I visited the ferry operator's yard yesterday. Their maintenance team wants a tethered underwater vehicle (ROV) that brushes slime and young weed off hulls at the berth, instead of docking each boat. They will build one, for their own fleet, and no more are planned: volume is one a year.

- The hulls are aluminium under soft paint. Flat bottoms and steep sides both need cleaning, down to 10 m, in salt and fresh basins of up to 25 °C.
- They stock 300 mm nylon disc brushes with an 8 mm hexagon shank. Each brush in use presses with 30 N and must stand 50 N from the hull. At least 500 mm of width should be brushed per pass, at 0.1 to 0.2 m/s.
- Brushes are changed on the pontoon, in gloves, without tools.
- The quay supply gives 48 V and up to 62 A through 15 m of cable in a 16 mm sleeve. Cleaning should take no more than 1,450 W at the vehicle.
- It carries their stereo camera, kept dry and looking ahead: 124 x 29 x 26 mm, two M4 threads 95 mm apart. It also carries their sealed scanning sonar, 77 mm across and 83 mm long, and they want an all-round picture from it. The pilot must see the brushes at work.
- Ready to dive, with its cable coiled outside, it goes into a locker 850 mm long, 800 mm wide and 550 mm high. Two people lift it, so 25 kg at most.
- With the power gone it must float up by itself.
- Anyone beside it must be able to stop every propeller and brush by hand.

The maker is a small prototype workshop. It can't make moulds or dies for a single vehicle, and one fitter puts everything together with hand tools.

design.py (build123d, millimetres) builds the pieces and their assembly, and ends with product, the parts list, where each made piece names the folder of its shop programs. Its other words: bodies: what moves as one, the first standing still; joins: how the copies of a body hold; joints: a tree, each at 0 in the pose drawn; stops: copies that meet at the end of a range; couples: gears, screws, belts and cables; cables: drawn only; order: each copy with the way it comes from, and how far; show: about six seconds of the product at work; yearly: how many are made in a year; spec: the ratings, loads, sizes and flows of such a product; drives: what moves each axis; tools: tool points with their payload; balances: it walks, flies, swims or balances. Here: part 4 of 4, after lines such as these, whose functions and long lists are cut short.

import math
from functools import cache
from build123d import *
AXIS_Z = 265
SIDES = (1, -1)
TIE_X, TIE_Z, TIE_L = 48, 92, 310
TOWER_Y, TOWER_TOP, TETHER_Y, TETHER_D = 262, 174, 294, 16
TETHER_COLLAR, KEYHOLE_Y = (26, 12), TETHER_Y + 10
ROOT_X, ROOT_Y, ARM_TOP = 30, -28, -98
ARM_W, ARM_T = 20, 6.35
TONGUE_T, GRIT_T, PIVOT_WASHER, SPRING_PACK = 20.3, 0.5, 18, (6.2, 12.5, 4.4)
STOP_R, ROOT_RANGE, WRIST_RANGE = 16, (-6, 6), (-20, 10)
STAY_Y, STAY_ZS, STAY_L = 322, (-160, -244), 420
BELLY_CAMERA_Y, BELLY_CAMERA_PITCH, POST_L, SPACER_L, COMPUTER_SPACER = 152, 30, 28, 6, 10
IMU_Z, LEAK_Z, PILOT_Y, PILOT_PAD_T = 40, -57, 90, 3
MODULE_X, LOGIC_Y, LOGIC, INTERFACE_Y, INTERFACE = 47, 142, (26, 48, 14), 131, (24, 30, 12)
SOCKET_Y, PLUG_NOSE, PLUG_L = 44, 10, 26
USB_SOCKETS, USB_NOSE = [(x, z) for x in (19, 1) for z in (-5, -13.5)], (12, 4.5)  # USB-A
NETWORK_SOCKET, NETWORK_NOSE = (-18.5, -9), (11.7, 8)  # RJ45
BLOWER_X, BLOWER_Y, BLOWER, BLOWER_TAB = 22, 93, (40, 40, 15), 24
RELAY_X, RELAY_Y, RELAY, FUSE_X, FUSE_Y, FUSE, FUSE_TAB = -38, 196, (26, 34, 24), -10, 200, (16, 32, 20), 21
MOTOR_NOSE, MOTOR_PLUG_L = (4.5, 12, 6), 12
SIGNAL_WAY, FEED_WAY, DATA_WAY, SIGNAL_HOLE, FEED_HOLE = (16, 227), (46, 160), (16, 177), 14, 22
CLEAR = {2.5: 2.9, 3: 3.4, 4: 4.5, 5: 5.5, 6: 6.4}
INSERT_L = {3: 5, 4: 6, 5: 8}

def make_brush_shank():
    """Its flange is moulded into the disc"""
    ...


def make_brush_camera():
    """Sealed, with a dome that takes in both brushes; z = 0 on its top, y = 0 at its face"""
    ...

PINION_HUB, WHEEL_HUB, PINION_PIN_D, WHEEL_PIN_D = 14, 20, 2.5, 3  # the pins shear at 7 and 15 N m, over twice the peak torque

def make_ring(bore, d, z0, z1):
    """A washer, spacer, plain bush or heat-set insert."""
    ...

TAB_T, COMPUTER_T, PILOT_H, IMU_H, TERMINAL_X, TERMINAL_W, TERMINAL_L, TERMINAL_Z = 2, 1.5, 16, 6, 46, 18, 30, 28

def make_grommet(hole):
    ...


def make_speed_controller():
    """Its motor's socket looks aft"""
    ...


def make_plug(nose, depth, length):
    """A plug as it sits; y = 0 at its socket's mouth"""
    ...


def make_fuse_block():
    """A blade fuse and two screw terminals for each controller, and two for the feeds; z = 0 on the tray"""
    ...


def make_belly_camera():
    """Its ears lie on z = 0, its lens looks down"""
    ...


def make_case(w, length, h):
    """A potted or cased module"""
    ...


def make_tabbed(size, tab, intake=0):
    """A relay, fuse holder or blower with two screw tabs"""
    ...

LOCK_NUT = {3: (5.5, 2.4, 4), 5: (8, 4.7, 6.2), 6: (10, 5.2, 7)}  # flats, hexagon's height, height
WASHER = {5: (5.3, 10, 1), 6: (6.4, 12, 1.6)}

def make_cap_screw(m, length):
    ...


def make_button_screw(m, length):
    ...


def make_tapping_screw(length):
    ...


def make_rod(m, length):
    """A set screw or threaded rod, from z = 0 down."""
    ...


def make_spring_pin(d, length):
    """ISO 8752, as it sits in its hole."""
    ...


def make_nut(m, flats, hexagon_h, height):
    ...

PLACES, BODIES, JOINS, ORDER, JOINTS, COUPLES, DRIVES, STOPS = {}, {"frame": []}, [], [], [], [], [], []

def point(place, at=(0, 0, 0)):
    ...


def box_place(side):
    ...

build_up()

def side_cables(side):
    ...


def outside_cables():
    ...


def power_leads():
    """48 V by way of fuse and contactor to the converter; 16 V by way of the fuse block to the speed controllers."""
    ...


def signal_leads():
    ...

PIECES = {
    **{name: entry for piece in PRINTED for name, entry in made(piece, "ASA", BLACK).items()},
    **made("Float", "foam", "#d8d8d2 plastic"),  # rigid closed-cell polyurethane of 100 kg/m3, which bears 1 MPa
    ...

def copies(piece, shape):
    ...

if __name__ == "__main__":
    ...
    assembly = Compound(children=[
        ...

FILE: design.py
        *copies("Friction washer", make_ring(CLEAR[6], ARM_W, 0, GRIT_T)),  # Friction washer
        *copies("Tether collar", make_ring(TETHER_D, TETHER_COLLAR[0], -TETHER_COLLAR[1], 0)),  # Tether collar
        *copies("Brush shank", make_brush_shank()),  # Brush shank
        *copies("Grommet", make_grommet(SIGNAL_HOLE)),  # Grommet
        *copies("Feed grommet", make_grommet(FEED_HOLE)),  # Feed grommet
        *copies("Brush camera", make_brush_camera()),  # Brush camera
        *copies("Belly camera", make_belly_camera()),  # Belly camera
        *copies("Speed controller", make_speed_controller()),  # Speed controller
        *copies("Motor plug", make_plug(MOTOR_NOSE, MOTOR_NOSE[2], MOTOR_PLUG_L)),  # Motor plug
        *copies("USB plug", make_plug(USB_NOSE, PLUG_NOSE, PLUG_L)),  # USB plug
        *copies("Network plug", make_plug(NETWORK_NOSE, PLUG_NOSE, PLUG_L)),  # Network plug
        *copies("Fuse block", make_fuse_block()),  # Fuse block
        *copies("Blower", make_tabbed(BLOWER, BLOWER_TAB, 28)),  # Blower
        *copies("Autopilot", make_case(82, 50, PILOT_H)),  # Autopilot
        *copies("Damping pad", make_case(70, 40, PILOT_PAD_T)),  # Damping pad
        *copies("Inertial unit", make_case(26, 18, IMU_H)),  # Inertial unit
        *copies("Logic converter", make_case(*LOGIC)),  # Logic converter
        *copies("Tether interface", make_case(*INTERFACE)),  # Tether interface
        *copies("Leak probe", make_case(22, 8, 4)),  # Leak probe
        *copies("Relay", make_tabbed(RELAY, FUSE_TAB)),  # Relay
        *copies("Fuse holder", make_tabbed(FUSE, FUSE_TAB)),  # Fuse holder
        *copies("Spacer M2.5", make_ring(2.7, 5, 0, COMPUTER_SPACER)),  # Spacer M2.5
        *copies("Spacer M3", make_ring(3.2, 6, 0, SPACER_L)),  # Spacer M3
        *copies("Camera post", make_ring(3.2, 6, 0, POST_L)),  # Camera post
        *copies("Tie rod", make_rod(5, TIE_L)),  # Tie rod
        *copies("Stay", make_rod(3, STAY_L)),  # Stay
        *copies("Stop pin", make_spring_pin(3, 32)),  # Stop pin
        *copies("Drum pin", make_spring_pin(3, 24)),  # Drum pin
        *copies("Pinion pin", make_spring_pin(PINION_PIN_D, PINION_HUB)),  # Pinion pin
        *copies("Wheel pin", make_spring_pin(WHEEL_PIN_D, WHEEL_HUB)),  # Wheel pin
        *copies("Thin nut M10", make_nut(10, 16, 5, 5)),  # Thin nut M10
        *copies("Button screw M3x10", make_button_screw(3, 10)),  # Button screw M3x10
        *copies("Button screw M3x12", make_button_screw(3, 12)),  # Button screw M3x12
        *copies("Button screw M3x20", make_button_screw(3, 20)),  # Button screw M3x20
        *copies("Button screw M5x16", make_button_screw(5, 16)),  # Button screw M5x16
        *copies("Button screw M5x25", make_button_screw(5, 25)),  # Button screw M5x25
        *copies("Button screw M6x45", make_button_screw(6, 45)),  # Button screw M6x45
        *copies("Button screw M6x50", make_button_screw(6, 50)),  # Button screw M6x50
        *copies("Button screw M6x60", make_button_screw(6, 60)),  # Button screw M6x60
        *copies("Insert M3", make_ring(3, 4, -INSERT_L[3], 0)),  # Insert M3
        *copies("Insert M4", make_ring(4, 5, -INSERT_L[4], 0)),  # Insert M4
        *copies("Insert M5", make_ring(5, 6, -INSERT_L[5], 0)),  # Insert M5
        *copies("Lock nut M3", make_nut(3, *LOCK_NUT[3])),  # Lock nut M3
        *copies("Lock nut M5", make_nut(5, *LOCK_NUT[5])),  # Lock nut M5
        *copies("Lock nut M6", make_nut(6, *LOCK_NUT[6])),  # Lock nut M6
        *copies("Screw M2.5x16", make_cap_screw(2.5, 16)),  # Screw M2.5x16
        *copies("Screw M3x6", make_cap_screw(3, 6)),  # Screw M3x6
        *copies("Screw M3x10", make_cap_screw(3, 10)),  # Screw M3x10
        *copies("Screw M3x12", make_cap_screw(3, 12)),  # Screw M3x12
        *copies("Screw M3x18", make_cap_screw(3, 18)),  # Screw M3x18
        *copies("Screw M3x20", make_cap_screw(3, 20)),  # Screw M3x20
        *copies("Screw M3x35", make_cap_screw(3, 35)),  # Screw M3x35
        *copies("Screw M3x8", make_cap_screw(3, 8)),  # Screw M3x8
        *copies("Screw M4x10", make_cap_screw(4, 10)),  # Screw M4x10
        *copies("Screw M4x12", make_cap_screw(4, 12)),  # Screw M4x12
        *copies("Screw M4x16", make_cap_screw(4, 16)),  # Screw M4x16
        *copies("Screw M4x18", make_cap_screw(4, 18)),  # Screw M4x18
        *copies("Screw M4x20", make_cap_screw(4, 20)),  # Screw M4x20
        *copies("Screw M4x35", make_cap_screw(4, 35)),  # Screw M4x35
        *copies("Screw M4x50", make_cap_screw(4, 50)),  # Screw M4x50
        *copies("Screw M5x16", make_cap_screw(5, 16)),  # Screw M5x16
        *copies("Screw M5x35", make_cap_screw(5, 35)),  # Screw M5x35
        *copies("Set screw M4x5", make_rod(4, 5)),  # Set screw M4x5
        *copies("Set screw M5x16", make_rod(5, 16)),  # Set screw M5x16
        *copies("Tapping screw 2.9x13", make_tapping_screw(13)),  # Tapping screw 2.9x13
        *copies("Washer M5", make_ring(*WASHER[5][:2], 0, WASHER[5][2])),  # Washer M5
        *copies("Washer M6", make_ring(*WASHER[6][:2], 0, WASHER[6][2])),  # Washer M6
    ])

THRUSTERS = [drive["joint"] for drive in DRIVES if drive["joint"].endswith("thruster")]
BRUSH_TIPS = [point(box_place(side), (0, 0, -AXIS_Z - ARM_TOP)) for side in SIDES]


def running(turns, brushes, crawl):
    return {**{name: 360 * turns * (-1) ** (k // 2 + k) for k, name in enumerate(THRUSTERS)},
            "right brush": 360 * brushes, "left brush": -360 * brushes, "crawler": 360 * crawl}


product = {
    "name": "Tethered hull-cleaning ROV",
    "yearly": 1,
    "pieces": PIECES,
    "bodies": BODIES,
    "joins": JOINS,
    "joints": sorted(JOINTS, key=lambda joint: ("frame", "arm", "wrist").index(joint["on"].split()[-1])),
    "stops": STOPS,
    "couples": COUPLES,
    "drives": DRIVES,
    # it carries nothing: the payload is the 30 N with which each brush presses
    "tools": [{"on": f"Brush disc-{k + 1}", "at": tip, "payload_kg": 3} for k, tip in enumerate(BRUSH_TIPS)],
    # It swims level, with 0.6 kgf of spare lift in the sea, and 0.4 in fresh water with its weights off; each weight moved between
    # foot and stern trims it by 0.13 N m.
    "balances": True,
    # Rails:
    #   48 V, 62 A: surface supply with its breaker and stop button, 15 m tether (2 x 8 AWG and a data pair; 2 V lost), 50 A fuse,
    #     then the logic converter and, through the contactor, the main converter. Cleaning takes 31 A, full throttle 41 A.
    #   16 V, 120 A: full-brick converter, fuse block, eleven 30 A speed controllers; 30 A fuses for the thrusters, 20 A for the
    #     brushes, 5 A for the crawler. Cleaning takes 84 A, or 105 A with both brushes snagged. Each controller limits its motor's
    #     current. While the brushes run, the autopilot slows them until the converter is back at 84 A; otherwise it eases the
    #     thrusters above 110 A.
    #   16 V, 3 A: logic converter, the safety board's fuse, two lamps, the sonar and the contactor's coil. An overload of the drives
    #     does not reach it.
    #   5 V, 5 A: logic converter, computer, autopilot and tether interface; three cameras and the blower from the computer,
    #     depth sensor and inertial unit from the autopilot's 3.3 V.
    # Each thruster and geared motor has its own speed controller, a three-core cable with a plug, and a pulse lead from the autopilot;
    # they run sensorless, without brakes or encoders. Depth sensor and inertial unit report to the autopilot over I2C, the leak probe
    # by way of the safety board, the sonar to the computer's serial port. The contactor's coil runs through the two sealed reed
    # switches on the roof and a transistor that the autopilot holds on: pulling either cap, or losing the pilot's signal, cuts all
    # eleven motors, and they stay off until the pilot arms them again.
    "cables": side_cables(1) + side_cables(-1) + outside_cables() + power_leads() + signal_leads(),
    "order": ORDER,
    "show": [
        {"light": True, "seconds": 0.5},
        # a hand sets arms and wrists before the dive
        {"move": {"right arm": -4, "left arm": -4, "right wrist": WRIST_RANGE[0], "left wrist": WRIST_RANGE[0], **running(2, 0, 0)},
         "seconds": 1.2},
        {"move": {"right arm": 0, "left arm": 0, "right wrist": 0, "left wrist": 0, **running(4, 0.5, 0)}, "seconds": 1.2},
        {"move": running(12, 4, 2), "seconds": 3.5, "steady": True},
    ],
    "spec": {
        "grams": 17000,
        "volts": 48,
        "watts": 1450,
        "loads": [{"on": f"Brush disc-{k + 1}", "newtons": 50, "way": [0, 0, 1]} for k in range(2)],
    },
}
